We need our own floor-standing six-axis robot arm for tending machine tools. Customers with big machines keep asking for one arm that can serve two or three of them, and nothing we offer reaches far enough. Plan on 400 a year. It carries 10 kg including the gripper, with the centre of mass up to 100 mm ahead of the tool flange and 80 mm off its axis. Reach is 2,020 mm from the swivel axis to the wrist centre. Speeds from the base up are 150, 170, 170, 360, 360 and 600 degrees/s. It should repeat within 0.1 mm.

It has to turn 180 degrees each way, and also pass parts over its head to a pallet behind it without swivelling. The forearm and wrist go 700 mm deep through a round 260 mm opening, at any roll angle, so no cables may hang off them. The base, with its connectors, stands on a 550 x 400 mm plinth and is held by M16 anchors. Keep the arm under 250 kg so that the customers' hoists can lift it.

Tools bolt to ISO 9409-1-50-4-M6, and the gripper needs 24 V, 2 A at the wrist. Our cabinet already has six 200 V servo drives and a 24 V brake supply. The arm must hold its pose when power drops. The three big axes need mechanical stops that work at full load and speed (ISO 10218-1). Expect 5 to 40 °C, dust and coolant splashes.

---

**What the load asks of each axis**

1. **Worst pose.** The arm is stretched level, with the load 200 mm beyond the wrist centre. With estimated link masses, the shoulder holds 9.81 × (29×0.39 + 25×0.86 + 20×1.53 + 4×1.88 + 10×2.07) ≈ 900 N m. The same sum about the elbow gives about 340 N m. The bend axis holds 98 N × √(0.20² + 0.08²) = 21 N m, plus under 2 N m for its own head.

**Reaching 2,020 mm and over the top**

2. **Links.** The shoulder is 150 mm ahead of the swivel axis and 480 mm up. The upper arm is 775 mm, and the forearm runs 1,085 mm along a line 150 mm above the elbow. Reach is 150 + 775 + √(1085² + 150²) = 2,020 mm.
3. **Elbow motor at the elbow.** A parallel link from a low motor would take about 12.5 kg of motor and reducer off the elbow, or 95 N m off the shoulder. But its bars would limit the fold, and the forearm must swing over the top. With the drive in the elbow it turns from -80 to +182 degrees against the arm.
4. **Arm on one side.** A central arm would lie in the forearm's path. The arm therefore stands beside the turret, and the forearm stays in the middle plane. The price is twist: 59 kg × 9.81 × 0.135 m = 78 N m, at most 3 × 78,000 / (400 × 10²) = 6 MPa of shear in the arm's 10 mm walls, even if slit open, against about 95 at yield.

**Torque and speed, axis by axis**

5. **Reducers.** The three big axes get cycloidal units and the wrist gets strain-wave units. Both have little play, which matters because the reach multiplies it. All have their own output bearings. Continuous torque is motor × ratio × efficiency (0.85 cycloidal, 0.7 belt and strain wave), or the reducer's rating if lower.

| Axis | Needs, N m | Motor gives | Reducer rated |
|---|---|---|---|
| Swivel | acceleration only | 4.8×174×0.85 = 710 | 1,100 |
| Shoulder | 900 | 8×141×0.85 = 959 | 1,000 |
| Elbow | 340 | 4.8×141×0.85 = 575 | 412 |
| Roll | 23 | 1.27×80×0.7 = 71 | 76 |
| Bend | 23 | 0.64×80×0.7 = 36 | 27 |
| Twist | 8 | 0.64×50×0.7 = 22 | 16 |

   A balancer would relieve the shoulder, but on estimated masses the 2.5 kW motor just holds the arm without one. At full axis speed the motors turn at 4,354, 3,995, 3,995, 4,800, 4,800 and 5,000 rpm, of 5,000, 4,500, 5,000 and three times 6,000 allowed. Each has a spring-applied brake.
6. **Swivel bearing.** The reducer's roller bearings carry the whole arm: 900 + 88×9.81×0.15 ≈ 1,030 N m at rest, against 4,400 allowed.

**A cable path through every joint**

7. **Hollow swivel.** A motor on the swivel axis would block the harness. It stands 75 mm behind, and a 24-tooth pinion drives a 76-tooth gear on a reducer with a hollow input. That leaves a way 44 mm across at its narrowest for a 36 mm harness. One slack turn round the base floor takes up the ±180 degrees.
8. **Clear forearm.** Three motors at the elbow with nested shafts would fill the forearm. Instead, two 200 W motors lie across the wrist root. Their 2.6 kg costs about 21 N m at the elbow and frees the bore of the 95 × 7 mm tube. At the elbow's 1,029 N m peak the tube sees 1,029,000 / 39,700 = 26 MPa.
9. **Twist drive.** A belt, a cross shaft and a mitre pair carry the twist round the bend axis. Bending therefore turns the twist train, and the controller must correct for it.

**Stopping a full-speed arm**

10. **Swivel.** A fixed post 16 mm wide and a dog 20 mm wide at 142 mm radius would end travel near ±173 degrees. The stop is therefore a lever that the dog pushes over by 8 degrees. Its pad meets the base at ±181.
11. **Pads.** Wedge-shaped urethane pads thicken with distance from the pivot, so all of each pad is squeezed by nearly the same share. At 60 % they take 11 J/cm³. The swivel pad isn't squeezed quite evenly, so of its 66.9 × 11 = 736 J it takes an estimated 660 J, against ½ × 156 × 2.62² = 535 J for the links, or about 600 J with the rotor.
12. **Shoulder and elbow.** Their stops are steel pieces let into the arm, so they can be renewed. Going forward, a pad of 69.5 cm³ that met the turret at 145.5 degrees from upright would stop the arm only when squeezed to 60 %, about where the arm meets the turret's shelf, and could tilt the swivel bearings with 8,300 N m. The pad is therefore 55 mm thick on average, not 38, and meets the turret at 140.5 degrees. This costs 5 degrees of forward travel, which ends at 140.

**How the pieces are made, at 400 a year**

- Base and turret: sand-cast ductile iron, then milled. Their mass is low down, where no motor lifts it.
- Arm, elbow housing, forearm tube, wrist fork, tilt housing and deep covers: sand-cast A356, T6. They need 1 degree of draft, 3 mm of stock on machined faces, and openings for the core prints. Welding would mean many fitted pieces round each bore.
- Hubs, shafts, collars and sleeves: turned. The seal tracks on the swivel's ring and sleeve, the cross shaft, the roll hub and the tool flange are hardened and ground, as dust under a lip would soon groove a turned one.
- Swivel gears: 16MnCr5, hobbed, case-hardened and ground.
- Flat covers, brackets and motor plates: laser-cut steel, bent where needed. The two wrist lids are milled aluminium. Gaskets: laser-cut NBR.
- Stops: milled steel, 42CrMo4 for the swivel and elbow. The swivel lever, 40 mm thick, is cut by water jet first. Pads are sawn from strip.
- Bought: motors, reducers, belts, pulleys, mitre gears, bearings, seals, connectors and cable glands.

**Order of assembly and service**

1. Fit the seal and stop lever in the base, then the swivel reducer from below.
2. Lower the turret and bolt it through the reducer's carrier. Add the sleeve and grease pan, then the grease pipe, with sealant behind its head to fill the gap in the base's wall. Add the swivel motor.
3. Fit the shoulder drive, then the arm with its stops.
4. Build the elbow with its two drives on the bench, bolt it on and add the forearm tube.
5. Build the wrist on the bench and bolt it on.
6. Lay the tested harness through split seals, close the covers and set each zero with pins or a gauge in reamed holes. The gaskets of the arm's caps and the base's bottom cover are laid in non-setting sealant, now and after each service, as the 2 mm sheet presses them too little midway between screws 105 to 170 mm apart.

For service, a plug under each arm cap gives access to the motor's draw bolt, so the shoulder and elbow motors come out with the arm in place. Each takes its brake with it, so the arm or the forearm must first be slung from a hoist, or it will fall. One of the two encoder cells can be changed while the other holds the turn counts.

**Check against the brief**

- Reach: met, 2,020 mm.
- 10 kg load: not yet shown. On estimated masses, full stretch uses 94 % of the shoulder's continuous torque. The true masses must be worked out, and a balancer or larger motor added if they exceed it. Long holds there need a temperature test.
- Speeds: met by motor speed, but lifting the stretched arm at 170 degrees/s takes 900 × 2.97 / 0.85 = 3.1 kW from the 2.5 kW motor, so only in short moves, for which the motor's heating must be worked out.
- ±180 degrees: met.
- Over the top: met. With the arm upright and the elbow at 180, the wrist centre is 935 mm behind the swivel axis, 1,105 mm up.
- Repeat within 0.1 mm: to be tested. Swivel gear play of 0.12 mm gives 0.12 / 57 / 55 × 2,020 = 0.08 mm at the wrist when the approach side changes. The reducers' own play comes on top and must be added from their data.
- 260 mm opening, 700 mm deep: met by the bare arm. The wrist turns in a 229 mm circle, and the slim part is 861 mm long from the wrist centre.
- No cables hanging off: met on the forearm, missed at the wrist. The gripper's lead runs outside from the sockets on the wrist's lid, and its plug has only about 32 mm of height in the opening. Leading it inside would take a hollow wrist drive, which would have to be worked out and isn't in the model. Release waits for the buyer's answer: will an outside lead do, with the slack that bend and twist need?
- Plinth: met by the base and its panel connectors, 474 × 320 mm without the mating plugs. These have 76 mm left, and hoods that fit must still be chosen.
- Mass: met, 225 kg of 250.
- M16 anchors: four 18 mm holes take them. The forward stop can pull two with about 7,000 / (2 × 0.257) = 13.6 kN each, for which anchors and plinth must be chosen.
- 200 V drives, 24 V brake supply: the voltages match. The buyer must say whether the drives give up to 14 A steady and 39 A peak, and the supply 6 × 0.9 = 5.4 A. Two 24 V, 2 A sockets sit on the wrist.
- Tool flange: met for the bolts, the dowel, the 31.5 mm recess and the 63 mm rim. A tool that centres on the standard's rim wouldn't fit a wider one.
- Holding without power: brakes fitted; holding to be tested.
- Stops: missed at the elbow, whose pads are too small; to be tested at the swivel and shoulder. At 60 % the forward shoulder pad takes 100.6 × 11 = 1,107 J, against an estimated 775 J, of which about 30 J is the weight's work over the longer squeeze. Reckoned as an even spring, it gives by 60 × √(775 / 1,107) = 50 %, and the arm rests near 152 degrees, about 3 short of the shelf. That stop may tilt the swivel bearings with 8,300 × √(775 / 745 × 38 / 55), or about 7,000 N m, against 4,400 rated; the reducer's maker must confirm 8,800 for a single shock. Each elbow pad takes 21.8 × 11 = 240 J, but the links bring ½ × 33 × 2.97² = 146 J, the rotor about 55 J and the weight up to 340 × 0.12 = 41 J, so larger pads are needed before release. Both shoulder pads are taller than they are wide, so the test must also show that they don't bow.
- Dust, splashes and 5 to 40 °C: to be tested. The swivel, roll and twist axes have lip seals, and every cover has a gasket. Without one, coolant could creep in under the arm's two caps and the base's bottom cover too. The grease pipe passes the base's side wall with 0.25 mm of room all round, which sealant fills. No IP number is claimed.

Other weak spots: the wrist axes are limited by the controller alone, and the heavy places in the castings need risers and chills, so first castings must be checked for voids.

design.py (build123d, millimetres) builds the pieces and their assembly, and ends with product, the parts list, where each made piece names the folder of its shop programs. Its other words: bodies: what moves as one, the first standing still; joins: how the copies of a body hold; joints: a tree, each at 0 in the pose drawn; holds_by: the pair that keeps a setting, or hand, or load; stops: copies that meet at the end of a range; couples: gears, screws, belts and cables; followers: pushed along until they touch; cables: drawn only; order: each copy with the way it comes from, and how far; show: about six seconds of the product at work; stands: false if it is held, hung or bolted down; mounted: what a wall, door or bench holds; pushed: stays until it is moved on; bends: pressed aside as the other moves; yearly: how many are made in a year; spec: the ratings, loads, sizes and flows of such a product; drives: what moves each axis; tools: tool points with their payload. Part 1 of 6:

FILE: design.py
"""Six-axis industrial robot arm: 10 kg payload, 2020 reach."""

import math
from dataclasses import dataclass
from functools import cache

from build123d import *


X, Y, Z = Vector(1, 0, 0), Vector(0, 1, 0), Vector(0, 0, 1)
UP, DOWN = (Align.CENTER, Align.CENTER, Align.MIN), (Align.CENTER, Align.CENTER, Align.MAX)

# The axes. The forearm points to -x; "near" is the upper arm's side, -y.
SHOULDER_OFFSET, SHOULDER_HEIGHT, UPPER_ARM, ELBOW_RISE, FOREARM, HAND = 150, 480, 775, 150, 1085, 100
SHOULDER = Vector(-SHOULDER_OFFSET, 0, SHOULDER_HEIGHT)
ELBOW = SHOULDER + Z * UPPER_ARM
ROLL = Z * ELBOW_RISE  # a point of axis 4, from the elbow
WRIST = ELBOW + ROLL - X * FOREARM

DRAFT = 1  # degrees on every cast wall
STOCK = 3  # on cast faces that are machined
LEAD_IN, RELIEF = 0.5, 2  # chamfer on seats, pilots and shaft ends; a step that is less deep only clears a ring
PILOT_PLAY, PRESS = 0.04, 0.02  # off each made pilot; off the bore for a bearing's pressed outer ring
JOURNAL_PRESS, SLIP = 0.01, 0.02  # k5, on a shaft under a bearing; the play of what is pushed on by hand
SHEET, PLATE, K_FACTOR = 2, 4, 0.38  # steel sheet, bent to a radius of one thickness
SEAL_CONE = 20  # degrees of the lead-in that a lip seal is pushed over, DIN 3760
GASKET, GASKET_SET = 1, 0.85  # as cut, and as squeezed

PITCH = {3: 0.5, 4: 0.7, 5: 0.8, 6: 1, 8: 1.25, 10: 1.5, 12: 1.75}  # ISO 261 coarse
CLEAR = {3: 3.4, 4: 4.5, 5: 5.5, 6: 6.6, 8: 9, 10: 11, 12: 13.5, 16: 18}
CAP_HEAD = {3: 5.5, 4: 7, 5: 8.5, 6: 10, 8: 13, 10: 16, 12: 18}  # ISO 4762


def on(point, out):
    """The plane through point that looks along out."""
    side = Y if abs(out.X) > 0.5 else X
    return Plane(point, x_dir=side - out * side.dot(out), z_dir=out)


def polar(radius, degrees):
    return radius * math.cos(math.radians(degrees)), radius * math.sin(math.radians(degrees))


def bolt_circle(centre, out, across, count, start=0):
    return [on(centre, out).from_local_coords(polar(across / 2, start + 360 * k / count)) for k in range(count)]


def oblong(u0, u1, v0, v1, radius=0):
    return [(u0, v0, radius), (u1, v0, radius), (u1, v1, radius), (u0, v1, radius)]


def round_end(centre, radius, start, end):
    """Corners whose radii join into one arc about centre, from one angle to the other."""
    half = (end - start) / 4
    return [(*(c + p for c, p in zip(centre, polar(radius / math.cos(math.radians(half)), start + k * half))), radius) for k in (1, 3)]


def eared(radius, across, ear, angles):
    """A round outline that is drawn out to an ear at each of these angles on a bolt circle."""
    spread = math.acos(2 * (radius - ear) / across)
    tip, turn = across / 2 + ear / math.cos(spread), math.degrees(spread)
    return [corner for a, b in zip(angles, (*angles[1:], angles[0] + 360)) for corner in ((*polar(tip, a), ear), *round_end((0, 0), radius, a + turn, b - turn))]


def path(corners, inset=0):
    """Lines (a, b) and arcs (a, middle, b) counter-clockwise through corners (u, v) or (u, v, radius), moved inward by inset."""
    if sum(a[0] * b[1] - a[1] * b[0] for a, b in zip(corners, corners[1:] + corners[:1])) < 0:
        corners = corners[::-1]
    bends = []
    for before, here, after in zip(corners[-1:] + corners[:-1], corners, corners[1:] + corners[:1]):
        come, go = (Vector(*here[:2]) - Vector(*before[:2])).normalized(), (Vector(*after[:2]) - Vector(*here[:2])).normalized()
        half = math.atan2(come.cross(go).Z, come.dot(go)) / 2
        inward, sense = Z.cross(come + go).normalized(), math.copysign(1, half)
        corner = Vector(*here[:2]) + inward * inset / math.cos(half)
        radius = max(here[2] - sense * inset, 0.2) if len(here) > 2 and here[2] else 0
        reach = radius * abs(math.tan(half))
        bends.append((corner - come * reach, corner + inward * sense * radius * (1 / math.cos(half) - 1), corner + go * reach))
    pieces = [piece for bend, following in zip(bends, bends[1:] + bends[:1]) for piece in (bend, (bend[2], following[0]))]
    return [piece for piece in pieces if (piece[0] - piece[-1]).length > 1e-6]


def outline(corners, inset=0):
    """The face within that path; a plain number is a circle's diameter."""
    if isinstance(corners, (int, float)):
        return Face(Wire.make_circle(corners / 2 - inset))
    return Face(Wire([Edge.make_three_point_arc(*p) if len(p) == 3 else Edge.make_line(*p) for p in path(corners, inset)]))


def prism(corners, plane, height, lean=0, edge=0, inset=0):
    """An outline raised from plane, leaning in by lean, with a radius on its far edge."""
    with BuildPart() as block:
        extrude(plane * outline(corners, inset), height, dir=plane.z_dir)
        if lean:
            draft(block.faces().sort_by(Axis(plane.origin, plane.z_dir))[1:-1], plane, lean)
        if edge:
            fillet(block.faces().sort_by(Axis(plane.origin, plane.z_dir))[-1].edges(), edge)
    return block.part.fix()


def boss(corners, plane, height, edge=0):
    return prism(corners, plane, height, DRAFT, edge)


def parted(corners, front, back, edge=0, parting=Plane.XZ):
    """An outline drawn both ways from a parting, which is mostly y = 0."""
    with BuildPart() as block:
        add(boss(corners, parting, front, edge))
        add(boss(corners, parting, back, edge).mirror(parting))
    return block.part


def tangent(point, centre, radius, side):
    """The angle about centre at which a line from point touches the circle."""
    return math.degrees(math.atan2(point[1] - centre[1], point[0] - centre[0]) + side * math.acos(radius / math.dist(point, centre)))


def near(y):
    """The plane at that y which looks to -y, with x and z as its own axes."""
    return Plane.XZ.offset(-y)


def flipped(corners):
    return [(c[0], -c[1], *c[2:]) for c in corners]


def swung(corners, degrees, shift=(0, 0)):
    """The corners turned about the origin, and then moved."""
    return [(*tuple(Vector(*c[:2]).rotate(Axis.Z, degrees) + Vector(*shift))[:2], *c[2:]) for c in corners]


def turned(profile, plane=Plane.XY):
    """A section (r, z) turned about the plane's normal."""
    with BuildPart() as body:
        revolve(plane * (Plane.XZ * outline(profile)), Axis(plane.origin, plane.z_dir))
    return body.part


class Radius(float):
    """Stands for a chamfer's size at a corner that is rounded."""


def chamfered(profile):
    """The section with each corner (r, z, size) cut off by that size."""
    out = []
    for before, here, after in zip(profile[-1:] + profile[:-1], profile, profile[1:] + profile[:1]):
        if isinstance(here[-1], Radius):
            out.append(here)
            continue
        for other in (before, after) if len(here) > 2 else (None,):
            share = here[2] / math.dist(here[:2], other[:2]) if other else 0
            out.append(tuple(a + (b - a) * share for a, b in zip(here[:2], other or here)))
    return out


@dataclass
class Holes:
    """Holes of one kind: their mouths, the way these look, and their sizes. kind: drilled, tapped or reamed."""

    at: list
    out: Vector
    d: float
    depth: float
    kind: str = "drilled"
    through: bool = False
    counterbore: tuple = None
    fine: float = None

    @property
    def pitch(self):
        return self.fine or PITCH[self.d]

    @property
    def core(self):
        """Diameter and depth of the drill that goes first."""
        d = {"tapped": lambda: round(self.d - self.pitch + 0.001, 1), "reamed": lambda: round(self.d - (0.2 if self.d <= 13 else 0.5), 1), "drilled": lambda: self.d}[self.kind]()
        return d, self.depth + (0 if self.through or self.kind == "drilled" else 2 * self.pitch if self.kind == "tapped" else 1)

    def cut(self):
        section, top = [(0, 0)], 0
        for d, depth in filter(None, [self.counterbore, (self.d, self.depth), self.core]):
            if depth > top:
                section, top = section + [(d / 2, -top), (d / 2, -depth)], depth
        hole = turned(section + [(0, -top)])
        with Locations(*[on(p, self.out) for p in self.at]):
            add(hole, mode=Mode.SUBTRACT)

    def heads(self, grip=0):
        """Where screws stand whose heads bear grip above these mouths, or in their counterbores."""
        rise = grip - (self.counterbore[1] if self.counterbore else 0)
        return [Location(on(p + self.out * rise, self.out)) for p in self.at]

    def threads(self):
        return [{"male": False, "d": self.d, "pitch": self.pitch, "from": tuple(p), "to": tuple(p - self.out * self.depth)} for p in self.at]


def tapped(at, out, m, depth, **more):
    return Holes(at, out, m, depth, "tapped", **more)


def clearance(at, out, m, depth, sunk=0):
    return Holes(at, out, CLEAR[m], depth, through=True, counterbore=(CAP_HEAD[m] + (0.5 if m < 5 else 1), sunk) if sunk else None)


@dataclass
class Seat:
    """A stepped bore: its mouth, the way it looks, and steps (diameter, depth from the mouth), each with a lead-in unless it is only a relief."""

    at: Vector
    out: Vector
    steps: list
    lead_in: bool = True

    def cut(self):
        section, top = [(0, 0)], 0
        for d, depth in self.steps:
            mouth = [(d / 2 + LEAD_IN, -top), (d / 2, -top - LEAD_IN)] if self.lead_in and depth - top >= RELIEF else [(d / 2, -top)]
            section += [*mouth, (d / 2, -depth)]
            top = depth
        add(turned(section + [(0, -top)], on(self.at, self.out)), mode=Mode.SUBTRACT)


@dataclass
class Flat:
    """A machined face: all that stands on the outline is cut away, up to rise above it."""

    at: Vector
    out: Vector
    corners: object
    rise: float = STOCK + 1

    def cut(self):
        add(prism(self.corners, on(self.at, self.out), self.rise), mode=Mode.SUBTRACT)


@dataclass(frozen=True)
class Key:
    """A key to DIN 6885 A, sunk by depth in a shaft along z. It lies on +x."""

    shaft: int
    width: int
    height: int
    length: int
    depth: float

    @property
    def top(self):
        """From the shaft's axis to the key's back."""
        return self.shaft / 2 - self.depth + self.height

    def at(self, middle):
        return Location(Plane(Vector(self.top - self.height, 0, middle), x_dir=Z, z_dir=X))

    def seat(self, middle):
        return Flat(self.at(middle).position, X, oblong(-self.width / 2, self.width / 2, -self.length / 2, self.length / 2, self.width / 2), self.depth + 0.1)

    def way(self, z0, z1):
        """The keyway in a hub."""
        return Flat(Z * z0, Z, oblong(0, self.top + 0.3, -self.width / 2, self.width / 2), z1 - z0)


def machine(*features):
    for feature in features:
        feature.cut()


def allowance(thickness, degrees):
    return math.radians(degrees) * (1 + K_FACTOR) * thickness


@dataclass
class Sheet:
    """A blank on z = 0: its outline, round holes (u, v, d), windows, and bends (u, degrees), which begin at u, run away from u = 0 and fold up."""

    thickness: float
    corners: object
    holes: list = ()
    windows: list = ()
    bends: list = ()

    def form(self, *features):
        with BuildPart() as piece:
            with BuildSketch():
                add(outline(self.corners))
                for u, v, d in self.holes:
                    with Locations((u, v)):
                        Circle(d / 2, mode=Mode.SUBTRACT)
                for window in self.windows:
                    add(outline(window), mode=Mode.SUBTRACT)
            extrude(amount=self.thickness)
            for u, degrees in self.bends:
                way = X * math.copysign(1, u)
                hinge, zone = Axis(Vector(u, 0, 2 * self.thickness), way.cross(Z)), way * allowance(self.thickness, degrees)
                flange = split(bisect_by=on(X * u + zone, way), mode=Mode.PRIVATE).translate(-zone).rotate(hinge, degrees)
                split(bisect_by=on(X * u, -way))
                revolve([face for face in piece.faces() if abs(face.center().X - u) < 1e-6 and face.normal_at().dot(way) > 0.99], hinge, degrees)
                add(flange)
            machine(*features)
        return piece.part


def seal_cone(track, start, z, way):
    """The two corners of a seal's lead-in, from the diameter start at z to the track, which lies that way."""
    return [(start / 2, z), (track / 2, round(z + way * (track - start) / 2 / math.tan(math.radians(SEAL_CONE)), 1))]


def shaped(section, *features):
    """A turned piece: its section (r, z, chamfer), then its holes and flats."""
    with BuildPart() as piece:
        add(turned(chamfered(section)))
        machine(*features)
    return piece.part


# ---------------------------------------------------------------- sizes of the bought drives


@dataclass(frozen=True)
class Motor:
    """AC servo motor. Its flange lies on z = 0, the shaft points up, and the sockets look along +x."""

    name: str
    frame: int
    flange: int
    pilot: int
    circle: int
    screw: int
    lengths: tuple  # from the flange's face to the ends of frame, brake and encoder
    encoder_d: int
    shaft: tuple  # diameter, length
    key: Key
    grams: int


MOTOR_130 = Motor("AC servo motor 200 V 2.5 kW, 8 N m, 4500 rpm, 24 V brake, 17 bit absolute encoder, thermal protector, frame 130", 130, 14, 110, 145, 8, (128, 156, 208), 120, (24, 55), Key(24, 8, 7, 40, 4), 12500)
MOTOR_100 = Motor("AC servo motor 200 V 1.5 kW, 4.8 N m, 5000 rpm, 24 V brake, 17 bit absolute encoder, thermal protector, frame 100", 100, 12, 95, 115, 8, (104, 138, 168), 76, (19, 44), Key(19, 6, 6, 28, 3.5), 6200)
MOTOR_400W = Motor("AC servo motor 200 V 400 W, 1.27 N m, 6000 rpm, 24 V brake, 17 bit absolute encoder, thermal protector, frame 60", 60, 7, 50, 70, 4, (75, 108, 130), 50, (14, 30), Key(14, 5, 5, 20, 3), 1700)
MOTOR_200W = Motor("AC servo motor 200 V 200 W, 0.64 N m, 6000 rpm, 24 V brake, 17 bit absolute encoder, thermal protector, frame 60", 60, 7, 50, 70, 4, (55, 88, 110), 50, (14, 30), Key(14, 5, 5, 20, 3), 1300)
MOTOR_PILOT, MOTOR_SHOULDER = 3, 5  # how far the pilot and the shaft's shoulder stand out


@dataclass(frozen=True)
class Reducer:
    """Reducer with its own output bearing. The flange lies between z = 0 and its thickness, and the output looks up."""

    name: str
    ratio: float
    flange: tuple  # diameter, thickness
    bolts: tuple  # circle, count, screw
    back: tuple  # diameter and depth of the body below the flange
    front: tuple  # diameter and height of the body above it
    output: tuple  # diameter and height of the output's face
    output_bolts: tuple  # circle, count, screw, thread depth
    shaft: int  # diameter of the input where it passes through
    grams: tuple  # case, output, input
    dowel: tuple  # circle and angle of the dowel hole in the output
    pilot: tuple = None  # diameter and height of a spigot on the output; a recess if negative


SWIVEL_UNIT = Reducer("cycloidal reducer, size 220, hollow shaft 56, roller output bearings for 4400 N m of tilt, 55 to 1, 1100 N m", 55, (222, 22), (206, 12, 10), (186, 50), (190, 36), (168, 38), (146, 15, 10, 0), 76, (5400, 10600, 2700), (146, 180), (120, 10))
SHOULDER_UNIT = Reducer("cycloidal reducer, size 100, 141 to 1, 1000 N m", 141, (189, 20), (175, 16, 8), (160, 30), (160, 31), (140, 38), (115, 12, 10, 21), 40, (4700, 6400, 600), (115, 90))
ELBOW_UNIT = Reducer("cycloidal reducer, size 42, 141 to 1, 412 N m", 141, (159, 18), (147, 16, 6), (133, 26), (133, 27), (116, 34), (92, 12, 8, 16), 32, (2600, 3400, 350), (92, 90))
ROLL_UNIT = Reducer("strain wave reducer, size 32, hollow flanged input, 50 to 1, 76 N m", 50, (147, 11), (132, 12, 5), (115, 32), (115, 24), (97, 25), (72, 12, 5, 10), 44, (2050, 2000, 310), (72, 0), (56, -3))
BEND_UNIT = Reducer("strain wave reducer, flat shaft unit 25 with sealed input bearings, 50 to 1, 27 N m", 50, (104, 7), (94, 8, 4), (38, 11), (84, 18), (70, 22), (44, 8, 4, 12), 20, (570, 330, 110), (44, 0), (30, 3))
TWIST_UNIT = Reducer("strain wave reducer, shaft unit 17, 50 to 1, 16 N m", 50, (84, 7), (75, 8, 3), (58, 22), (64, 18), (54, 20), (22, 6, 4, 8), 14, (430, 190, 70), (36, 0), (12, -3))
DOWEL, SMALL_DOWEL, DOG_DOWEL = (6, 16), (4, 10), (12, 30)  # ISO 2338, half in each piece
DOWEL_SLOT = (8, DOWEL[0] + PILOT_PLAY)  # length and width
DIAMOND = (1.7, 2.9)  # half the diagonals of the diamond pin's head, toward axis 5 and round it


def motor_holes(motor, face, out, depth, clock=0, **more):
    return tapped(bolt_circle(face, out, motor.circle, 4, 45 + clock), out, motor.screw, depth, **more)


def case_holes(unit, face, out, depth, **more):
    across, count, m = unit.bolts
    return tapped(bolt_circle(face, out, across, count), out, m, depth, **more)


def output_circle(unit, face, out):
    across, count = unit.output_bolts[:2]
    return bolt_circle(face, out, across, count, 180 / count if count % 2 == 0 else 0)


def dowel_spot(unit):
    return Vector(*polar(unit.dowel[0] / 2, unit.dowel[1]), unit.output[1])


def dowel_of(unit):
    return SMALL_DOWEL if unit in (BEND_UNIT, TWIST_UNIT) else DOWEL


def dowel_hole(at, out, size=DOWEL, press=0):
    """The dog's dowel is shut in: its chamfers go past the reamed part, and it has 0.2 to each floor."""
    return Holes([at], out, size[0] - press, size[1] / 2 + (-0.8 if size is DOG_DOWEL else 0.5), "reamed")


def dowel_slot(unit, at, out):
    """The pilot centres the link on the reducer and the dowel only clocks it, so its slot points at the axis."""
    (length, width), depth = DOWEL_SLOT, dowel_hole(at, out).depth
    return Flat(at - out * depth, out, swung(oblong(-length / 2, length / 2, -width / 2, width / 2, width / 2), unit.dowel[1]), depth)


# Each axis is set to zero by two reamed holes, one in each link. On axes 1 to 3 a pin passes through one into the other
ZERO_PIN, ZERO_DEPTH, GAUGE_PIN = 8, 8, 6


def zero_hole(at, out, through=0):
    return Holes([at], out, ZERO_PIN, through or ZERO_DEPTH, "reamed", through=bool(through))


def gauge_hole(at, out):
    return Holes([at], out, GAUGE_PIN, GAUGE_PIN, "reamed")


def rim_gauge_hole(across, degrees, z):
    return gauge_hole(Vector(*polar(across / 2, degrees), z), Vector(*polar(1, degrees)))


# HTD 5M belts, 9 wide: teeth of the motor's pulley, of the driven pulley, and of the belt
BELT_PITCH, BELT_W = 5, 9
ROLL_BELT, BEND_BELT, TWIST_BELT = (20, 32, 51), (20, 32, 115), (20, 20, 142)


def pitch_radius(teeth):
    return teeth * BELT_PITCH / (2 * math.pi)


def centres(belt):
    """The distance between the pulleys at which the belt is taut."""
    r1, r2, distance = pitch_radius(belt[0]), pitch_radius(belt[1]), 100
    for _ in range(20):
        slant = math.asin((r2 - r1) / distance)
        distance = (belt[2] * BELT_PITCH - math.pi * (r1 + r2) - 2 * slant * (r2 - r1)) / (2 * math.cos(slant))
    return distance


MOTOR_PLATE = [(-31, -42), (-18, -56), (18, -56), (31, -42), (31, 42), (18, 56), (-18, 56), (-31, 42)]  # along the belt, across it
MOTOR_PLATE_SLOTS, MOTOR_WINDOW = [(u, v) for u in (-10, 10) for v in (-49, 49)], (32, 44)
PORT_THREAD = (32, 1.5)  # M32 x 1.5 of the two user ports
PORT_SCREWS = [(40, 23), (47, -10)]  # x and z from each port's middle to the two screws for the user's cable clip

# The harness passes three walls by bored windows
ENTRY_D, GLAND_FLANGE, GLAND_SCREWS_D, CABLE_BUSH_FLANGE = 54, (62, 5), 66, (60, 3)
LAY, SPREAD, BOOT_D = 8.2, 1.3, 30  # from the middle of the arm's bundle to its ring; how far that opens in a seal; the boots between the conduit and the seals
ARM_BUNDLE = {  # each cable's diameter, and its radius and angle in the bundle
    ("elbow", "power"): (10, 0, 0), ("bend", "power"): (6, LAY, 20), ("roll", "power"): (6, LAY, 68), ("roll", "encoder"): (4, LAY, 108), ("bend", "encoder"): (4, LAY, 141), ("twist", "encoder"): (4, LAY, 173),
    ("far", "tool"): (3, LAY, 202), ("near", "tool"): (3, LAY, 228), ("elbow", "port"): (4, LAY, 257), ("elbow", "encoder"): (4, LAY, 290), ("twist", "power"): (6, LAY, 333),
}
SHOULDER_LEADS = {"power": (12, 5), "encoder": (5, -8)}  # diameter, and x in the far gland


def plug_hole(at, out, depth):
    """M10 x 1 for a grease plug."""
    return tapped(at, out, 10, depth, fine=1, through=True)


def grease_way(at, out, depth):
    """A grease plug's thread in a thick wall, and the way on from it."""
    return tapped([at], out, 10, 11, fine=1), Holes([at], out, 6, depth, through=True)


def port_screw_holes(port):
    return tapped([port.at[0] + Vector(x, 0, z) for x, z in PORT_SCREWS], port.out, 4, 12, through=True)


@dataclass(frozen=True)
class Wedge:
    """A urethane pad that thickens with its distance from the pivot, so that all of it is pressed by the same share. Its striking face begins at start from the pivot."""

    start: int
    length: int
    width: int
    thin: int
    thick: int

    def at(self, distance):
        """Its thickness there."""
        return self.thin + (self.thick - self.thin) * (distance - self.start) / self.length

    @property
    def section(self):
        return [(0, 0), (0, -self.thin), (self.length, -self.thick), (self.length, 0)]


def rib_behind(flanks, over=0):
    """The rib between two pads, longer than they are by over at each end. The striking face of each pad has a direction, lies to the left of the axis by an offset, and looks to the left (1) or right."""
    return [corner for pad, way, offset, side in flanks for corner in swung([(r, offset - side * pad.at(r), 1) for r in (pad.start - over, pad.start + pad.length + over)[::side]], way)]


# The hard stops of axes 1 to 3 are steel pieces that can be renewed, with pads of 95 Shore A urethane bonded on. Each pad meets a flat face of its own width squarely, a little past the controller's limit.
# The elbow's two pads meet their faces sooner and are thinner, so that the upper bracket rests short of the arm. The shoulder's forward pad meets its face sooner, so that the arm rests short of the turret's shelf.
SWIVEL_RANGE, SHOULDER_RANGE, ELBOW_RANGE = (-180, 180), (-60, 140), (-80, 182)
OVERRUN, FORWARD_OVERRUN, ELBOW_OVERRUN = 2, 0.5, 1
BUFFER, SHOULDER_BUFFER = Wedge(23, 76, 40, 8, 36), Wedge(107, 56, 28, 44, 64)
FORWARD_BUFFER, ELBOW_BUFFER = Wedge(107, 59, 31, 43, 67), Wedge(89, 44, 22, 18, 27)


# ---------------------------------------------------------------- base: origin on the floor under axis 1

DRUM_D, DRUM_H, RING_D, RING_H = 258, 212, 248, 225
PAD_W, PAD_H, PAD_FRONT, PAD_SIDE, PAD_R, BASE_BLEND = 128, 152, 157, 138, 12, 6
FOOT_H, FLOOR_BOLTS, FLOOR_PINS = 17, [(-125, -130), (100, -130), (100, 130)], [(-95, -132), (83, -141)]
FAR_BOLT, FOOT_FAR = (-88, 122), [(-PAD_FRONT, 50), (-PAD_FRONT, 98), (-122, 98, 6), (-106, 144, 16), (-74, 144, 8), (-62, 126), (-50, 126), (-50, 50)]
FOOT_NEAR = [(-PAD_FRONT, -50), (-PAD_FRONT, -98, 4), (-149, -104), (-149, -160, 18), (-98, -160, 18), (-84, -126), (-50, -126), (-50, -50)]
FOOT_REAR = [(50, 60), (50, 130), (68, 130), (74, 160, 14), (126, 160, 20), (126, 60)]
BOX_W, BOX_STEP, BOX_BACK, BOX_H, TOWER_BACK, TOWER_H = 168, 178, 283, 247, 240, 269
SADDLE_H, SADDLE_R, FOOT_BLEND = DRUM_H - 2, 20, 3
WELL, WELL_FLOOR, WELL_FLOOR_T, WELL_BOSS = oblong(129, 175, -64, 64, 4), 76, 8, (44, 2)  # for the swing stop
WELL_BAY, WELL_BAY_Z = oblong(120, 184, 24, WELL[2][1], 6), (104, 202)  # at each end, where a pad bulges
STOP_PIVOT, STOP_PIN = Vector(152, 0, 100), (20, 80)  # the pin is set in retaining compound, and drawn by its thread
WELL_BACK = 194
FLAP_T, FLAP_HALF = 2, (26, 68)  # two rubber flaps close the well
SWIVEL_ZERO_Y, SWIVEL_INLET_Z, EXTENSION = 114, 110, (14, 54)  # the inlet's pipe: diameter and length
BASE_WALL, BASE_FLOOR, BASE_ROOM_D, BASE_DECK = 15, 20, 228, 190
SWIVEL_SEAL, SEAL_RING_BORE, SEAL_RING_PRESS = (170, 190, 10), 164, 0.08  # the seal runs on a hardened ring, which is pressed on the turret's neck with sealant
SWIVEL_SEAL_TOP = RING_H - 5
PANEL_WINDOW = oblong(-52, 52, 34, 222, 12)  # y, z
BATTERY_AT, BATTERY_WINDOW = Vector(210, 0, TOWER_H), oblong(-20, 20, -45, 45, 6)
BOTTOM_RECESS = (250, 7)
HARNESS_D, HARNESS_CLAMP_AT, CLAMP_SCREWS = 36, Vector(202, 0, BASE_WALL + 2), 27  # on the box's floor, under the battery window
EARTH_POCKET = 6
EARTH_AT = Vector(BOX_BACK - EARTH_POCKET, 57, 60)

BASE_SOLE = Flat(Vector(), -Z, oblong(-165, 290, -170, 170))
BASE_DECK_FACE = Flat(Z * BASE_DECK, -Z, BASE_ROOM_D - 4)
BASE_RECESS = Seat(Vector(), -Z, [BOTTOM_RECESS])
BASE_BORE = Seat(Z * BASE_DECK, -Z, [(SWIVEL_UNIT.front[0], SWIVEL_SEAL_TOP - BASE_DECK)])
BASE_CASE_SEAT = Seat(BASE_BORE.at, -Z, [(SWIVEL_UNIT.front[0] + 0.15, SWIVEL_UNIT.front[1] - SWIVEL_UNIT.flange[1] + 1)])  # the bore is eased where the reducer's case slides in
BASE_UNIT_HOLES = case_holes(SWIVEL_UNIT, Z * BASE_DECK, -Z, 21)
BASE_COVER_HOLES = tapped(bolt_circle(Z * BOTTOM_RECESS[1], -Z, 239, 4), -Z, 5, 9)
BASE_TOP = Flat(Z * RING_H, Z, RING_D + 6)
BASE_NECK = Seat(Z * RING_H, Z, [(SWIVEL_SEAL[0] + 3, RING_H - SWIVEL_SEAL_TOP)])
BASE_TOWER_TOP = Flat(Z * TOWER_H, Z, oblong(BOX_STEP, TOWER_BACK, -BOX_W / 2, BOX_W / 2))
BASE_BATTERY_HOLES = tapped([BATTERY_AT + Vector(x, y) for x in (-18, 18) for y in (-50, 50)], Z, 4, 8)
BASE_FLOOR_HOLES = clearance([Vector(*p) for p in (*FLOOR_BOLTS, FAR_BOLT)], -Z, 16, FOOT_H)
BASE_PIN_HOLES = Holes([Vector(*p) for p in FLOOR_PINS], -Z, 6, FOOT_H, "reamed", through=True)
BASE_BACK = Flat(X * BOX_BACK, X, oblong(-BOX_W / 2, BOX_W / 2, 0, BOX_H), 2 * STOCK + 1)
BASE_PANEL_HOLES = tapped([Vector(BOX_BACK, y, z) for y in (-62, 62) for z in (30, 128, 226)], X, 5, 10)
BASE_CLAMP_HOLES = tapped([Vector(HARNESS_CLAMP_AT.X, y, 0) for y in (-CLAMP_SCREWS, CLAMP_SCREWS)], -Z, 5, HARNESS_CLAMP_AT.Z, through=True)
BASE_EARTH_SEAT = Flat(EARTH_AT, X, oblong(-14, 8, -8, 8, 6), EARTH_POCKET)
BASE_EARTH_HOLE = tapped([EARTH_AT], X, 5, BASE_WALL + 2 - EARTH_POCKET, through=True)
BASE_FLAP_SEAT = Flat(Vector(STOP_PIVOT.X, 0, SADDLE_H - FLAP_T), Z, oblong(-FLAP_HALF[0], FLAP_HALF[0], -FLAP_HALF[1], FLAP_HALF[1], 5), FLAP_T + BASE_BLEND + 1)
BASE_PIVOT_HOLE = Holes([Vector(WELL_BACK, 0, STOP_PIVOT.Z)], X, STOP_PIN[0], STOP_PIN[1] + 1, "reamed", through=True)
BASE_DRAIN = Holes([Vector(STOP_PIVOT.X, BOX_W / 2, WELL_FLOOR + 5)], Y, 8, BOX_W / 2 - WELL[2][1] + 1, through=True)
BASE_INLET_HOLE = Holes([Vector(0, PAD_SIDE, SWIVEL_INLET_Z)], Y, EXTENSION[0] + 0.5, PAD_SIDE - BASE_ROOM_D / 2 + 1, through=True)
BASE_ZERO_HOLE = zero_hole(Vector(0, SWIVEL_ZERO_Y, RING_H), Z)


def base_saddle():
    """The rear box up to the drum's height, blended into the tower for the cells."""
    sole = Plane.XY.offset(-STOCK)
    with BuildPart() as saddle:
        add(boss(oblong(0, BOX_STEP + 20, -BOX_W / 2, BOX_W / 2), sole, SADDLE_H + STOCK))
        fillet(saddle.faces().sort_by(Axis.Z)[-1].edges().filter_by(Axis.X), SADDLE_R)
        add(boss(oblong(BOX_STEP - 2, BOX_STEP + 30, -BOX_W, BOX_W), sole, RING_H + STOCK))
        fillet([edge for edge in saddle.edges(Select.NEW) if edge.center().Z > 0], BASE_BLEND)
        add(boss(oblong(0, BOX_STEP + 20, -BOX_W / 2, BOX_W / 2), sole, TOWER_H), mode=Mode.INTERSECT)
    return saddle.part


@cache
def base_body():
    sole = Plane.XY.offset(-STOCK)
    with BuildPart() as body:
        add(boss(DRUM_D, sole, RING_H + STOCK))
        for pad in (oblong(-PAD_FRONT, 0, -PAD_W / 2, PAD_W / 2), oblong(-PAD_W / 2, PAD_W / 2, -PAD_SIDE, PAD_SIDE)):
            with BuildPart() as raised:
                add(boss(pad, sole, PAD_H + STOCK))
                fillet(raised.faces().sort_by(Axis.Z)[-1].edges().sort_by(SortBy.LENGTH)[2:], PAD_R)
        fillet([edge for edge in body.faces().filter_by(GeomType.CONE).edges() if 0 < edge.center().Z < PAD_H + 1 and edge.geom_type != GeomType.LINE], BASE_BLEND)
        add(base_saddle())
        fillet([edge for edge in body.edges(Select.NEW) if edge.center().Z > 0], BASE_BLEND)
        split(bisect_by=on(Z * DRUM_H, -Z))
        add(boss(RING_D, Plane.XY.offset(DRUM_H - 1), RING_H - DRUM_H + 1 + STOCK))
        add(boss(oblong(BOX_STEP - 2, BOX_BACK + 2 * STOCK - 0.1, -BOX_W / 2, BOX_W / 2), sole, BOX_H + STOCK))
        add(boss(oblong(BOX_STEP - 2, TOWER_BACK + 2, -BOX_W / 2, BOX_W / 2), sole, TOWER_H + 2 * STOCK))
        for foot in (FOOT_NEAR, FOOT_FAR, FOOT_REAR, flipped(FOOT_REAR)):
            add(boss(foot, sole, FOOT_H + STOCK))
            fillet(body.edges(Select.NEW).group_by(Axis.Z)[-1], FOOT_BLEND)
    return body.part


@cache
def base_room():
    """The core, with its prints through the floor, the deck, the tower and the back."""
    half, back = BOX_W / 2 - BASE_WALL - 2, BOX_BACK - BASE_WALL - 2
    wide, front, side = PAD_W / 2 - BASE_WALL - 2, PAD_FRONT - BASE_WALL - 3, PAD_SIDE - BASE_WALL - 3
    with BuildPart() as room:
        add(prism(BASE_ROOM_D, Plane.XY.offset(-STOCK), BASE_DECK))
        add(boss(BASE_ROOM_D, on(Z * -STOCK, -Z), 30))
        add(boss(SWIVEL_SEAL[0] - 4, Plane.XY.offset(BASE_DECK - 10), 80))
        for pad in (oblong(-front, 0, -wide, wide, 8), oblong(-wide, wide, -side, side, 8)):  # all three pads are hollow
            add(prism(pad, Plane.XY.offset(BASE_FLOOR + 2), PAD_H - BASE_FLOOR - BASE_WALL - 4, edge=6))
        add(prism([(60, BASE_FLOOR + 2), (125, BASE_FLOOR + 2), (140, BASE_WALL + 2, 10), (back, BASE_WALL + 2, 8), (back, BOX_H - BASE_WALL, 8), (TOWER_BACK - BASE_WALL + 3, BOX_H - BASE_WALL), (TOWER_BACK - BASE_WALL + 3, TOWER_H - BASE_WALL, 4),
                   (WELL_BACK, TOWER_H - BASE_WALL, 4), (WELL_BACK, WELL_FLOOR - WELL_FLOOR_T, 10), (60, WELL_FLOOR - WELL_FLOOR_T)], Plane.XZ.offset(-half), 2 * half))
        add(boss(BATTERY_WINDOW, on(BATTERY_AT - Z * 30, Z), 60))
        add(prism(PANEL_WINDOW, on(X * (back - 10), X), 50))
    return room.part


@cache
def base_well():
    """The well's core, with its print. Two bosses hold the lever in the middle."""
    with BuildPart() as well:
        add(prism(WELL, Plane.XY.offset(WELL_FLOOR), SADDLE_H - WELL_FLOOR))
        add(boss(WELL, Plane.XY.offset(SADDLE_H), 40))
        for bay in (WELL_BAY, flipped(WELL_BAY)):
            add(prism(bay, Plane.XY.offset(WELL_BAY_Z[0]), WELL_BAY_Z[1] - WELL_BAY_Z[0]))
        for x, way in ((WELL[0][0], X), (WELL[1][0], -X)):
            add(prism(WELL_BOSS[0], on(Vector(x, 0, STOP_PIVOT.Z), way), WELL_BOSS[1]), mode=Mode.SUBTRACT)
    return well.part


@cache
def make_base():
    with BuildPart() as base:
        add(base_body())
        add(base_room(), mode=Mode.SUBTRACT)
        add(base_well(), mode=Mode.SUBTRACT)
        machine(BASE_SOLE, BASE_RECESS, BASE_DECK_FACE, BASE_BORE, BASE_CASE_SEAT, BASE_UNIT_HOLES, BASE_COVER_HOLES, BASE_FLOOR_HOLES, BASE_PIN_HOLES, BASE_CLAMP_HOLES)
        machine(BASE_TOP, BASE_NECK, BASE_TOWER_TOP, BASE_BATTERY_HOLES, BASE_BACK, BASE_PANEL_HOLES, BASE_EARTH_SEAT, BASE_EARTH_HOLE)
        machine(BASE_FLAP_SEAT, BASE_PIVOT_HOLE, BASE_DRAIN, BASE_INLET_HOLE, BASE_ZERO_HOLE)
    return base.part


# ---------------------------------------------------------------- turret: origin as the base's

SWIVEL_UNIT_AT = Z * (BASE_DECK - SWIVEL_UNIT.flange[1])
NECK_FOOT = SWIVEL_UNIT_AT.Z + SWIVEL_UNIT.output[1]
NECK = [(0, 200), (89, 200), (89, 234), (86, 236), (86, 243), (106, 257), (106, 268), (134, 298), (134, 314), (0, 314)]
TURRET_HALF, HOUSING_X, HOUSING_TOP, HOUSING_BACK = 85, (-46, 136), 443, 141
SHELF, SHELF_REACH, SHELF_PAD_Z, SHELF_BLEND = oblong(-109, 121, 306, 327), 190, 322, 8
LUG_X, LUG_W, LUG_Z, LUG_REACH, LUG_HOLE_Z = (-93, 105), 36, 283, 202, 302
NOSE_BLOCK, DOG_PAD, DOG_AT, DOG_SCREWS_Y = [(-163, 312, 12), (0, 312), (0, 347), (-163, 347, 4)], oblong(-158, -90, 287, 320, 3), Vector(-142, 0, 291), 38
SHOULDER_RING, SHOULDER_CONE = (105, -103, -58), (70, -14)  # radius and y of its ends
SHOULDER_WEB, SHOULDER_WEB_Y = [(-216, 412, 10), (-163, 340), (-40, 340), (-40, 480), (-216, 480)], -72
EAR, EAR_Y, EAR_PLUG = [(-60, 412), (-3, 412), (-3, 408), (22, 408), (26, 482, 12), (-60, 482)], (-77, -105), (12, 466)  # the shoulder's stop meets its top going back
ANVIL, ANVIL_BACK = [(NOSE_BLOCK[0][0], 314, 3), (-135, 314, 8), (-90, 400), (NOSE_BLOCK[0][0], 400)], oblong(NOSE_BLOCK[0][0] + 4, -40, 340, 480)  # and this one's front going forward
RING_BOSS, RING_BOSS_D, RING_BOSS_L = Vector(-78, -66, 67), 16, 38
SHOULDER_ZERO, SHOULDER_ZERO_LUG = Vector(0, -72, 124), (12, 18)  # the lug's radius and thickness
SWIVEL_ZERO_LUG = oblong(-12, 12, 229, 243, 4)
SPARE_DOG_Z, SPARE_DOG_Y = 288, (120, 165)  # each lug takes a further dog, where a cell needs less swivel (ISO 10218-1)
OUTLET_BOSS = oblong(-12, 12, 60, 84, 3)  # over the shoulder's grease room
TURRET_PORT = (72, 393)
SHOULDER_SEAT_Y, OUTPUT_Y, PILOT_LAND = -74, -112, 5  # reducer 2's flange; the outputs of reducers 2 and 3; the length of motor 2's seat
GEAR_MODULE, PINION_TEETH, GEAR_TEETH = 1.5, 24, 76
SWIVEL_MOTOR_AT = Vector(GEAR_MODULE * (PINION_TEETH + GEAR_TEETH) / 2, 0, 312)
GEAR_ROOM = [(0, 167), (54, 172), (56, 232), (72, 232), (74, 246), (96, 260), (98, 274), (114, 292), (0, 292)]
DECK_UNDERSIDE, GEAR_BEARING, SWIVEL_SLEEVE, SWIVEL_SLEEVE_TOP = 292, (60, 78, 10), (50, 2.5), 311
TURRET_CLAMP_Z, TURRET_CLAMP, TURRET_CLAMP_SCREWS = 313, oblong(-21, 21, -46, 46, 12), 38  # holds the harness over the sleeve
HOUSING_ROOM, HOUSING_MOUTH = oblong(-36, 128, -76, 76, 12), oblong(-23, 128, -55, 55, 8)
TURRET_COVER, TURRET_COVER_H, TURRET_COVER_SCREWS = oblong(-28, 138, -74, 74, 8), 44, [(x, y) for x in (-6, 129) for y in (-64, 64)]
TURRET_ENTRY = Vector(-4, 0, 362)  # between the two windows
LOWER_FOOT_SCREWS = [(x, -183) for x in (-89, 8)]
TIE_BRACKET_Y, TIE_BRACKET_SCREWS_Z = 37, (404, 428)

TURRET_FOOT = Flat(Z * NECK_FOOT, -Z, 184, 2 * STOCK + 2)
TURRET_JOURNAL = Flat(Z * (RING_H + 1), -Z, SEAL_RING_BORE + SEAL_RING_PRESS, RING_H + 1 - NECK_FOOT)
TURRET_PILOT = Seat(Z * NECK_FOOT, -Z, [(SWIVEL_UNIT.pilot[0], 27)])
TURRET_BEARING = Seat(Z * DECK_UNDERSIDE, -Z, [(GEAR_BEARING[1] + SLIP, GEAR_BEARING[2] + 1), (GEAR_BEARING[1] - 5, GEAR_BEARING[2] + 2), (SWIVEL_SLEEVE[0] + 0.1, SWIVEL_SLEEVE_TOP - DECK_UNDERSIDE), (SWIVEL_SLEEVE[0] - 2 * SWIVEL_SLEEVE[1], 24)])
TURRET_BOLTS = tapped(output_circle(SWIVEL_UNIT, Z * NECK_FOOT, -Z), -Z, 10, 20)
TURRET_DOWEL = dowel_slot(SWIVEL_UNIT, SWIVEL_UNIT_AT + dowel_spot(SWIVEL_UNIT), -Z)
TURRET_DOG_FACE = Flat(DOG_AT, -Z, oblong(-30, 16, -66, 66, 10), STOCK + 2)
TURRET_DOG_HOLES = tapped([DOG_AT + Y * y for y in (-DOG_SCREWS_Y, DOG_SCREWS_Y)], -Z, 12, 20)
TURRET_DOG_DOWEL = dowel_hole(DOG_AT, -Z, DOG_DOWEL)
TURRET_SPARE_FACES = [Flat(Vector(x, side * sum(SPARE_DOG_Y) / 2, SPARE_DOG_Z), -Z, oblong(-LUG_W / 2, LUG_W / 2, -35, 35, 10), SPARE_DOG_Z - LUG_Z) for x in LUG_X for side in (-1, 1)]
TURRET_SPARE_HOLES = tapped([Vector(x, side * y, SPARE_DOG_Z) for x in LUG_X for side in (-1, 1) for y in SPARE_DOG_Y], -Z, 12, 18)
TURRET_ZERO_HOLES = [zero_hole(Vector(0, SWIVEL_ZERO_Y, SWIVEL_ZERO_LUG[0][1]), -Z, SWIVEL_ZERO_LUG[2][1] - SWIVEL_ZERO_LUG[0][1]), zero_hole(SHOULDER + SHOULDER_ZERO, -Y, SHOULDER_ZERO_LUG[1])]
TURRET_CLAMP_FACE = Flat(Z * TURRET_CLAMP_Z, Z, oblong(-22, 22, -47, 47, 10))
TURRET_CLAMP_HOLES = tapped([Vector(0, y, TURRET_CLAMP_Z) for y in (-TURRET_CLAMP_SCREWS, TURRET_CLAMP_SCREWS)], Z, 5, 9)
TURRET_RIM = Flat(Z * HOUSING_TOP, Z, oblong(-30, 152, -76, 96, 10), STOCK + 3)
TURRET_COVER_HOLES = tapped([Vector(x, y, HOUSING_TOP) for x, y in TURRET_COVER_SCREWS], Z, 5, 9)
TURRET_MOTOR_FACE = Flat(SWIVEL_MOTOR_AT, Z, oblong(-52, 52, -53, 53, 10))
TURRET_MOTOR_PILOT = Seat(SWIVEL_MOTOR_AT, Z, [(MOTOR_100.pilot, MOTOR_PILOT + 0.5)], lead_in=False)  # too deep for a chamfer mill; the motor's pilot has the lead-in
TURRET_MOTOR_HOLES = motor_holes(MOTOR_100, SWIVEL_MOTOR_AT, Z, 15)
TURRET_SHELF_PAD = Flat(Z * SHELF_PAD_Z, Z, oblong(-101, 23, -215, -166, 10))
TURRET_SHELF_HOLES = tapped([Vector(x, y, SHELF_PAD_Z) for x, y in LOWER_FOOT_SCREWS], Z, 5, 10)
TURRET_RING_FACE = Flat(SHOULDER + Y * SHOULDER_RING[1], -Y, 2 * SHOULDER_RING[0] + 4)
TURRET_UNIT_SEAT = Seat(TURRET_RING_FACE.at, -Y, [(SHOULDER_UNIT.flange[0] + 3, SHOULDER_SEAT_Y - SHOULDER_RING[1]), (SHOULDER_UNIT.back[0], SHOULDER_SEAT_Y - SHOULDER_RING[1] + SHOULDER_UNIT.back[1] + 4)])
TURRET_UNIT_HOLES = case_holes(SHOULDER_UNIT, SHOULDER + Y * SHOULDER_SEAT_Y, -Y, 17)
TURRET_PORT_HOLE = tapped([Vector(TURRET_PORT[0], -TURRET_HALF, TURRET_PORT[1])], -Y, PORT_THREAD[0], 9, fine=PORT_THREAD[1], through=True)
TURRET_PORT_SCREWS = port_screw_holes(TURRET_PORT_HOLE)
TURRET_WINDOWS = [Seat(TURRET_ENTRY + way * TURRET_HALF, way, [(ENTRY_D, 15)], lead_in=False) for way in (-Y, Y)]  # to the arm, and to the shoulder's motor; the seals have the lead-in
TURRET_GLAND_HOLES = [tapped(bolt_circle(window.at, window.out, GLAND_SCREWS_D, 2), window.out, 4, 6) for window in TURRET_WINDOWS]
TURRET_EAR_HOLE = tapped([Vector(EAR_PLUG[0], EAR_Y[1], EAR_PLUG[1])], -Y, 8, 13)
TURRET_LUG_HOLES = [tapped([Vector(x, way.Y * LUG_REACH, LUG_HOLE_Z) for x in LUG_X], way, 10, 20) for way in (-Y, Y)]
TURRET_SHOULDER_FACE = Flat(SHOULDER, Y, oblong(-78, 78, -78, 78, 10))
TURRET_SHOULDER_PILOT = Seat(SHOULDER - Y * PILOT_LAND, -Y, [(MOTOR_130.pilot, PILOT_LAND + STOCK + 1)], lead_in=False)  # bored in line with the reducer's seat
TURRET_SHOULDER_HOLES = motor_holes(MOTOR_130, SHOULDER, Y, 18)
TURRET_BACK = Flat(Vector(HOUSING_BACK, 0, 400), X, oblong(-TURRET_HALF, TURRET_HALF, -44, 44))
TURRET_BACK_HOLES = tapped([Vector(HOUSING_BACK, TIE_BRACKET_Y, z) for z in TIE_BRACKET_SCREWS_Z], X, 5, 8)

TURRET_SWIVEL_WAY = grease_way(Vector(30, 100, SHELF[2][1] - 1), Z, SHELF[2][1] - DECK_UNDERSIDE)  # the swivel's outlet, in the roof of the gears' room; its inlet is under the reducer
TURRET_GREASE_WAY = grease_way(SHOULDER + Vector(0, -16, OUTLET_BOSS[2][1]), Z, OUTLET_BOSS[2][1] - MOTOR_130.pilot / 2)  # the shoulder's outlet


def shoulder_ring():
    (radius, front, back), (small, end) = SHOULDER_RING, SHOULDER_CONE
    return turned([(0, -end), (small, -end), (radius, -back, 8), (radius - 1, STOCK - front), (0, STOCK - front)], Plane(SHOULDER, x_dir=Z, z_dir=-Y))


@cache
def turret_body():
    with BuildPart() as body:
        add(turned(NECK))
        add(parted(oblong(-150, 150, NECK_FOOT - STOCK - 1, 330), 150, 150), mode=Mode.INTERSECT)
        add(parted(NOSE_BLOCK, TURRET_HALF, TURRET_HALF))
        add(parted(DOG_PAD, 55, 55))
        add(parted(oblong(*HOUSING_X, 310, HOUSING_TOP + STOCK + 2), TURRET_HALF, TURRET_HALF))
        add(parted(oblong(HOUSING_X[1] - 6, HOUSING_BACK + STOCK + 1, 358, HOUSING_TOP - 3), TURRET_HALF, TURRET_HALF))
        with BuildPart() as shelf:
            add(parted(SHELF, SHELF_REACH, SHELF_REACH))
            for x in LUG_X:
                add(parted([(x - LUG_W / 2, LUG_Z, 14), (x + LUG_W / 2, LUG_Z, 14), (x + LUG_W / 2, SHELF[2][1]), (x - LUG_W / 2, SHELF[2][1])], LUG_REACH, LUG_REACH))
            fillet([edge for edge in shelf.edges() if LUG_X[0] < edge.center().X < LUG_X[1] and abs(edge.center().Y) > 1 and abs(edge.tangent_at().Y) > 0.9 and 0 < edge.center().Z - SHELF[0][1] < STOCK], SHELF_BLEND)
        add(shoulder_ring())
        add(prism(oblong(-68, 68, -68, 68, 12), on(SHOULDER + Y * STOCK, -Y), 36))
        add(boss(SHOULDER_WEB, near(-4), -4 - SHOULDER_WEB_Y))
        add(boss(ANVIL_BACK, near(SHOULDER_WEB_Y), TURRET_HALF + SHOULDER_WEB_Y))
        add(boss(ANVIL, near(SHOULDER_WEB_Y), SHOULDER_WEB_Y - EAR_Y[1]))
        add(boss(EAR, near(EAR_Y[0]), EAR_Y[0] - EAR_Y[1]))
        add(prism(OUTLET_BOSS, on(SHOULDER - Y * 4, -Y), 36))
        add(prism(RING_BOSS_D, on(SHOULDER + RING_BOSS, Y), RING_BOSS_L, edge=3))
        radius, thickness = SHOULDER_ZERO_LUG
        foot = (2 * radius, SHOULDER_RING[0] - 15)
        flank = tangent(foot, (0, SHOULDER_ZERO.Z), radius, 1)
        add(prism([foot, *round_end((0, SHOULDER_ZERO.Z), radius, flank, 180 - flank), (-foot[0], foot[1])], on(SHOULDER + Y * (SHOULDER_ZERO.Y + thickness), -Y), thickness))
        add(boss(flipped(SWIVEL_ZERO_LUG), on(Y * 70, Y), SWIVEL_ZERO_Y + 10 - 70))
        (outer, seat), (inner, floor) = TURRET_UNIT_SEAT.steps  # the reducer's room is drawn by the pattern
        add(turned([(0, 5), (outer / 2 - STOCK, 5), (outer / 2 - STOCK - 1, STOCK - seat), (inner / 2 - STOCK, STOCK - seat), (inner / 2 - STOCK - 1, STOCK - floor), (58, STOCK - floor), (57, SHOULDER_RING[1] + PILOT_LAND), (0, SHOULDER_RING[1] + PILOT_LAND)], on(TURRET_RING_FACE.at, -Y)), mode=Mode.SUBTRACT)
    return body.part


@cache
def turret_room():
    """The core: gear chamber, motor housing and the pocket under the shoulder."""
    floor = SWIVEL_MOTOR_AT.Z + STOCK
    with BuildPart() as room:
        add(turned(GEAR_ROOM))
        add(prism(SWIVEL_SLEEVE[0] - 10, Plane.XY.offset(DECK_UNDERSIDE - 2), 30))
        add(prism(46, on(X * SWIVEL_MOTOR_AT.X + Z * (DECK_UNDERSIDE - 2), Z), 30))
        add(prism(HOUSING_ROOM, Plane.XY.offset(floor), HOUSING_TOP - 14 - floor))
        add(prism(HOUSING_MOUTH, Plane.XY.offset(HOUSING_TOP - 20), 30))
        add(prism(oblong(-138, -20, floor + 5, 335, 6), near(70), 140))
        with BuildPart():
            add(prism([(-140, 328, 8), (-20, 328), (-20, 426), (-100, 426), (-130, 402), (-146, 400, 6)], near(-18), 52))
            add(shoulder_ring(), mode=Mode.SUBTRACT)
    return room.part


@cache
def make_turret():
    with BuildPart() as turret:
        add(turret_body())
        add(turret_room(), mode=Mode.SUBTRACT)
        machine(TURRET_FOOT)
        radius, height = TURRET_JOURNAL.corners / 2, TURRET_JOURNAL.rise  # the seal ring's seat
        add(turned([(radius, 0), (radius + 10, 0), (radius + 10, height), (radius - LEAD_IN, height), (radius, height - LEAD_IN)], on(TURRET_JOURNAL.at, -Z)), mode=Mode.SUBTRACT)
        machine(TURRET_PILOT, TURRET_BEARING, TURRET_BOLTS, TURRET_DOWEL, TURRET_DOG_FACE, TURRET_DOG_HOLES, TURRET_DOG_DOWEL, *TURRET_SPARE_FACES, TURRET_SPARE_HOLES, *TURRET_ZERO_HOLES)
        machine(TURRET_RIM, TURRET_COVER_HOLES, TURRET_MOTOR_FACE, TURRET_MOTOR_PILOT, TURRET_MOTOR_HOLES, TURRET_SHELF_PAD, TURRET_SHELF_HOLES, TURRET_CLAMP_FACE, TURRET_CLAMP_HOLES)
        machine(TURRET_RING_FACE, TURRET_UNIT_SEAT, TURRET_SHOULDER_PILOT, TURRET_UNIT_HOLES, TURRET_PORT_HOLE, TURRET_PORT_SCREWS, *TURRET_WINDOWS, TURRET_EAR_HOLE, *TURRET_LUG_HOLES)
        machine(TURRET_SHOULDER_FACE, TURRET_SHOULDER_HOLES, *TURRET_GLAND_HOLES, *TURRET_SWIVEL_WAY, *TURRET_GREASE_WAY, TURRET_BACK, TURRET_BACK_HOLES)
    return turret.part


COVER_WALL = 5
TURRET_COVER_FACE = Flat(Vector(), -Z, flipped(TURRET_COVER))
TURRET_COVER_SINK = 11
TURRET_COVER_SCREW_HOLES = clearance([Vector(x, y, TURRET_COVER_H) for x, y in TURRET_COVER_SCREWS], Z, 5, TURRET_COVER_H, sunk=TURRET_COVER_SINK)
TURRET_COVER_NOTCHES = [Flat(Vector(x, y, TURRET_COVER_H - TURRET_COVER_SINK), Z, swung(oblong(-5.5, 14, -5.5, 14, 3), -90 * (y < 0)), TURRET_COVER_SINK) for x, y in TURRET_COVER_SCREWS[2:]]  # at the rear corners


def turret_cover_body():
    return boss(TURRET_COVER, Plane.XY.offset(-STOCK), TURRET_COVER_H + STOCK, 3)


def turret_cover_room():
    (x0, _, _), _, (x1, y1, _), _ = TURRET_COVER
    (front, y), (rear, _) = TURRET_COVER_SCREWS[1::2]
    wall, post = y1 - COVER_WALL, 7.5  # a post stands round each screw
    half = [(x0 + COVER_WALL, wall, 4), (front - post, wall, 4), (front - post, y - post, 7), (front + post, y - post, 7), (front + post, wall, 4), (rear - post - 2, wall, 4), (rear - post - 2, y - post - 2, 7), (x1 - COVER_WALL, y - post - 2, 4)]
    return boss(half + flipped(half)[::-1], Plane.XY.offset(-STOCK), TURRET_COVER_H + STOCK - COVER_WALL, 2)


@cache
def make_turret_cover():
    with BuildPart() as cover:
        add(turret_cover_body())
        add(turret_cover_room(), mode=Mode.SUBTRACT)
        machine(TURRET_COVER_FACE, TURRET_COVER_SCREW_HOLES, *TURRET_COVER_NOTCHES)
    return cover.part


# ---------------------------------------------------------------- upper arm: origin on axis 2

ARM_INNER, ARM_OUTER, ARM_EDGE, ARM_WALL = -107, -163, 12, 10
ARM_HALF, ARM_SHOULDER_R, ARM_WAIST_Z = 94, 111, 250
ARM_FLARE = tangent((ARM_HALF, ARM_WAIST_Z), (0, 0), ARM_SHOULDER_R, -1)
ARM_OUTLINE = [(ARM_HALF, ARM_WAIST_Z, 400), *round_end((0, UPPER_ARM), ARM_HALF, 0, 180), (-ARM_HALF, ARM_WAIST_Z, 400), *round_end((0, 0), ARM_SHOULDER_R, 180 - ARM_FLARE, 360 + ARM_FLARE)]
RIB_TOP, RIB_T, GUARD_Z = -210, 10, (230, 496)
RIB_SIDE = [(-145, 52), (-165, 62), (-165, 115, 120), (-188, 232, 20), (RIB_TOP - STOCK, 240), (RIB_TOP - STOCK, 487), (-145, 618)]  # y, z
GROOVE_R, GROOVE_DEPTH, GROOVE_Z, GROOVE_RUN_OUT = 38, 25, (126, 674), 14
CAP_D, CAP_BOSS, CAP_SCREWS_D = (162, 134), 2, (148, 121)  # at the shoulder, at the elbow
HUB_RECESS_D, HUB_WEB, HUB_WALL = (136, 110), 22, 14
ARM_CORNER, ARM_CORNER_Y = [(-100, -106, 4), (-30, -106), (-30, -40), (-100, -40)], -137
ARM_HEAD_BOSS, ARM_HEAD_BOSS_D, ARM_HEAD_BOSS_Y = (-91, UPPER_ARM + 54), 28, -140
ARM_WINDOWS, ARM_WINDOW_W = ((193, 246), (325, 435), (505, 605)), 52  # the core's prints
GUARD_SCREWS = [(x, z) for x in (-80, 80) for z in (262, 464)]

# The two stops are let into the arm's inner face
STOP_SINKS, STOP_PLAY, STOP_CORNER = (12, 8), 0.1, 5.5
STOP_FLOORS = [ARM_INNER - sink for sink in STOP_SINKS]
# The shoulder's is a flush foot with a tapered rib. Its last screw goes down through the rib.
SHOULDER_STOP_H = EAR_Y[1] + FORWARD_BUFFER.width - STOP_FLOORS[0]
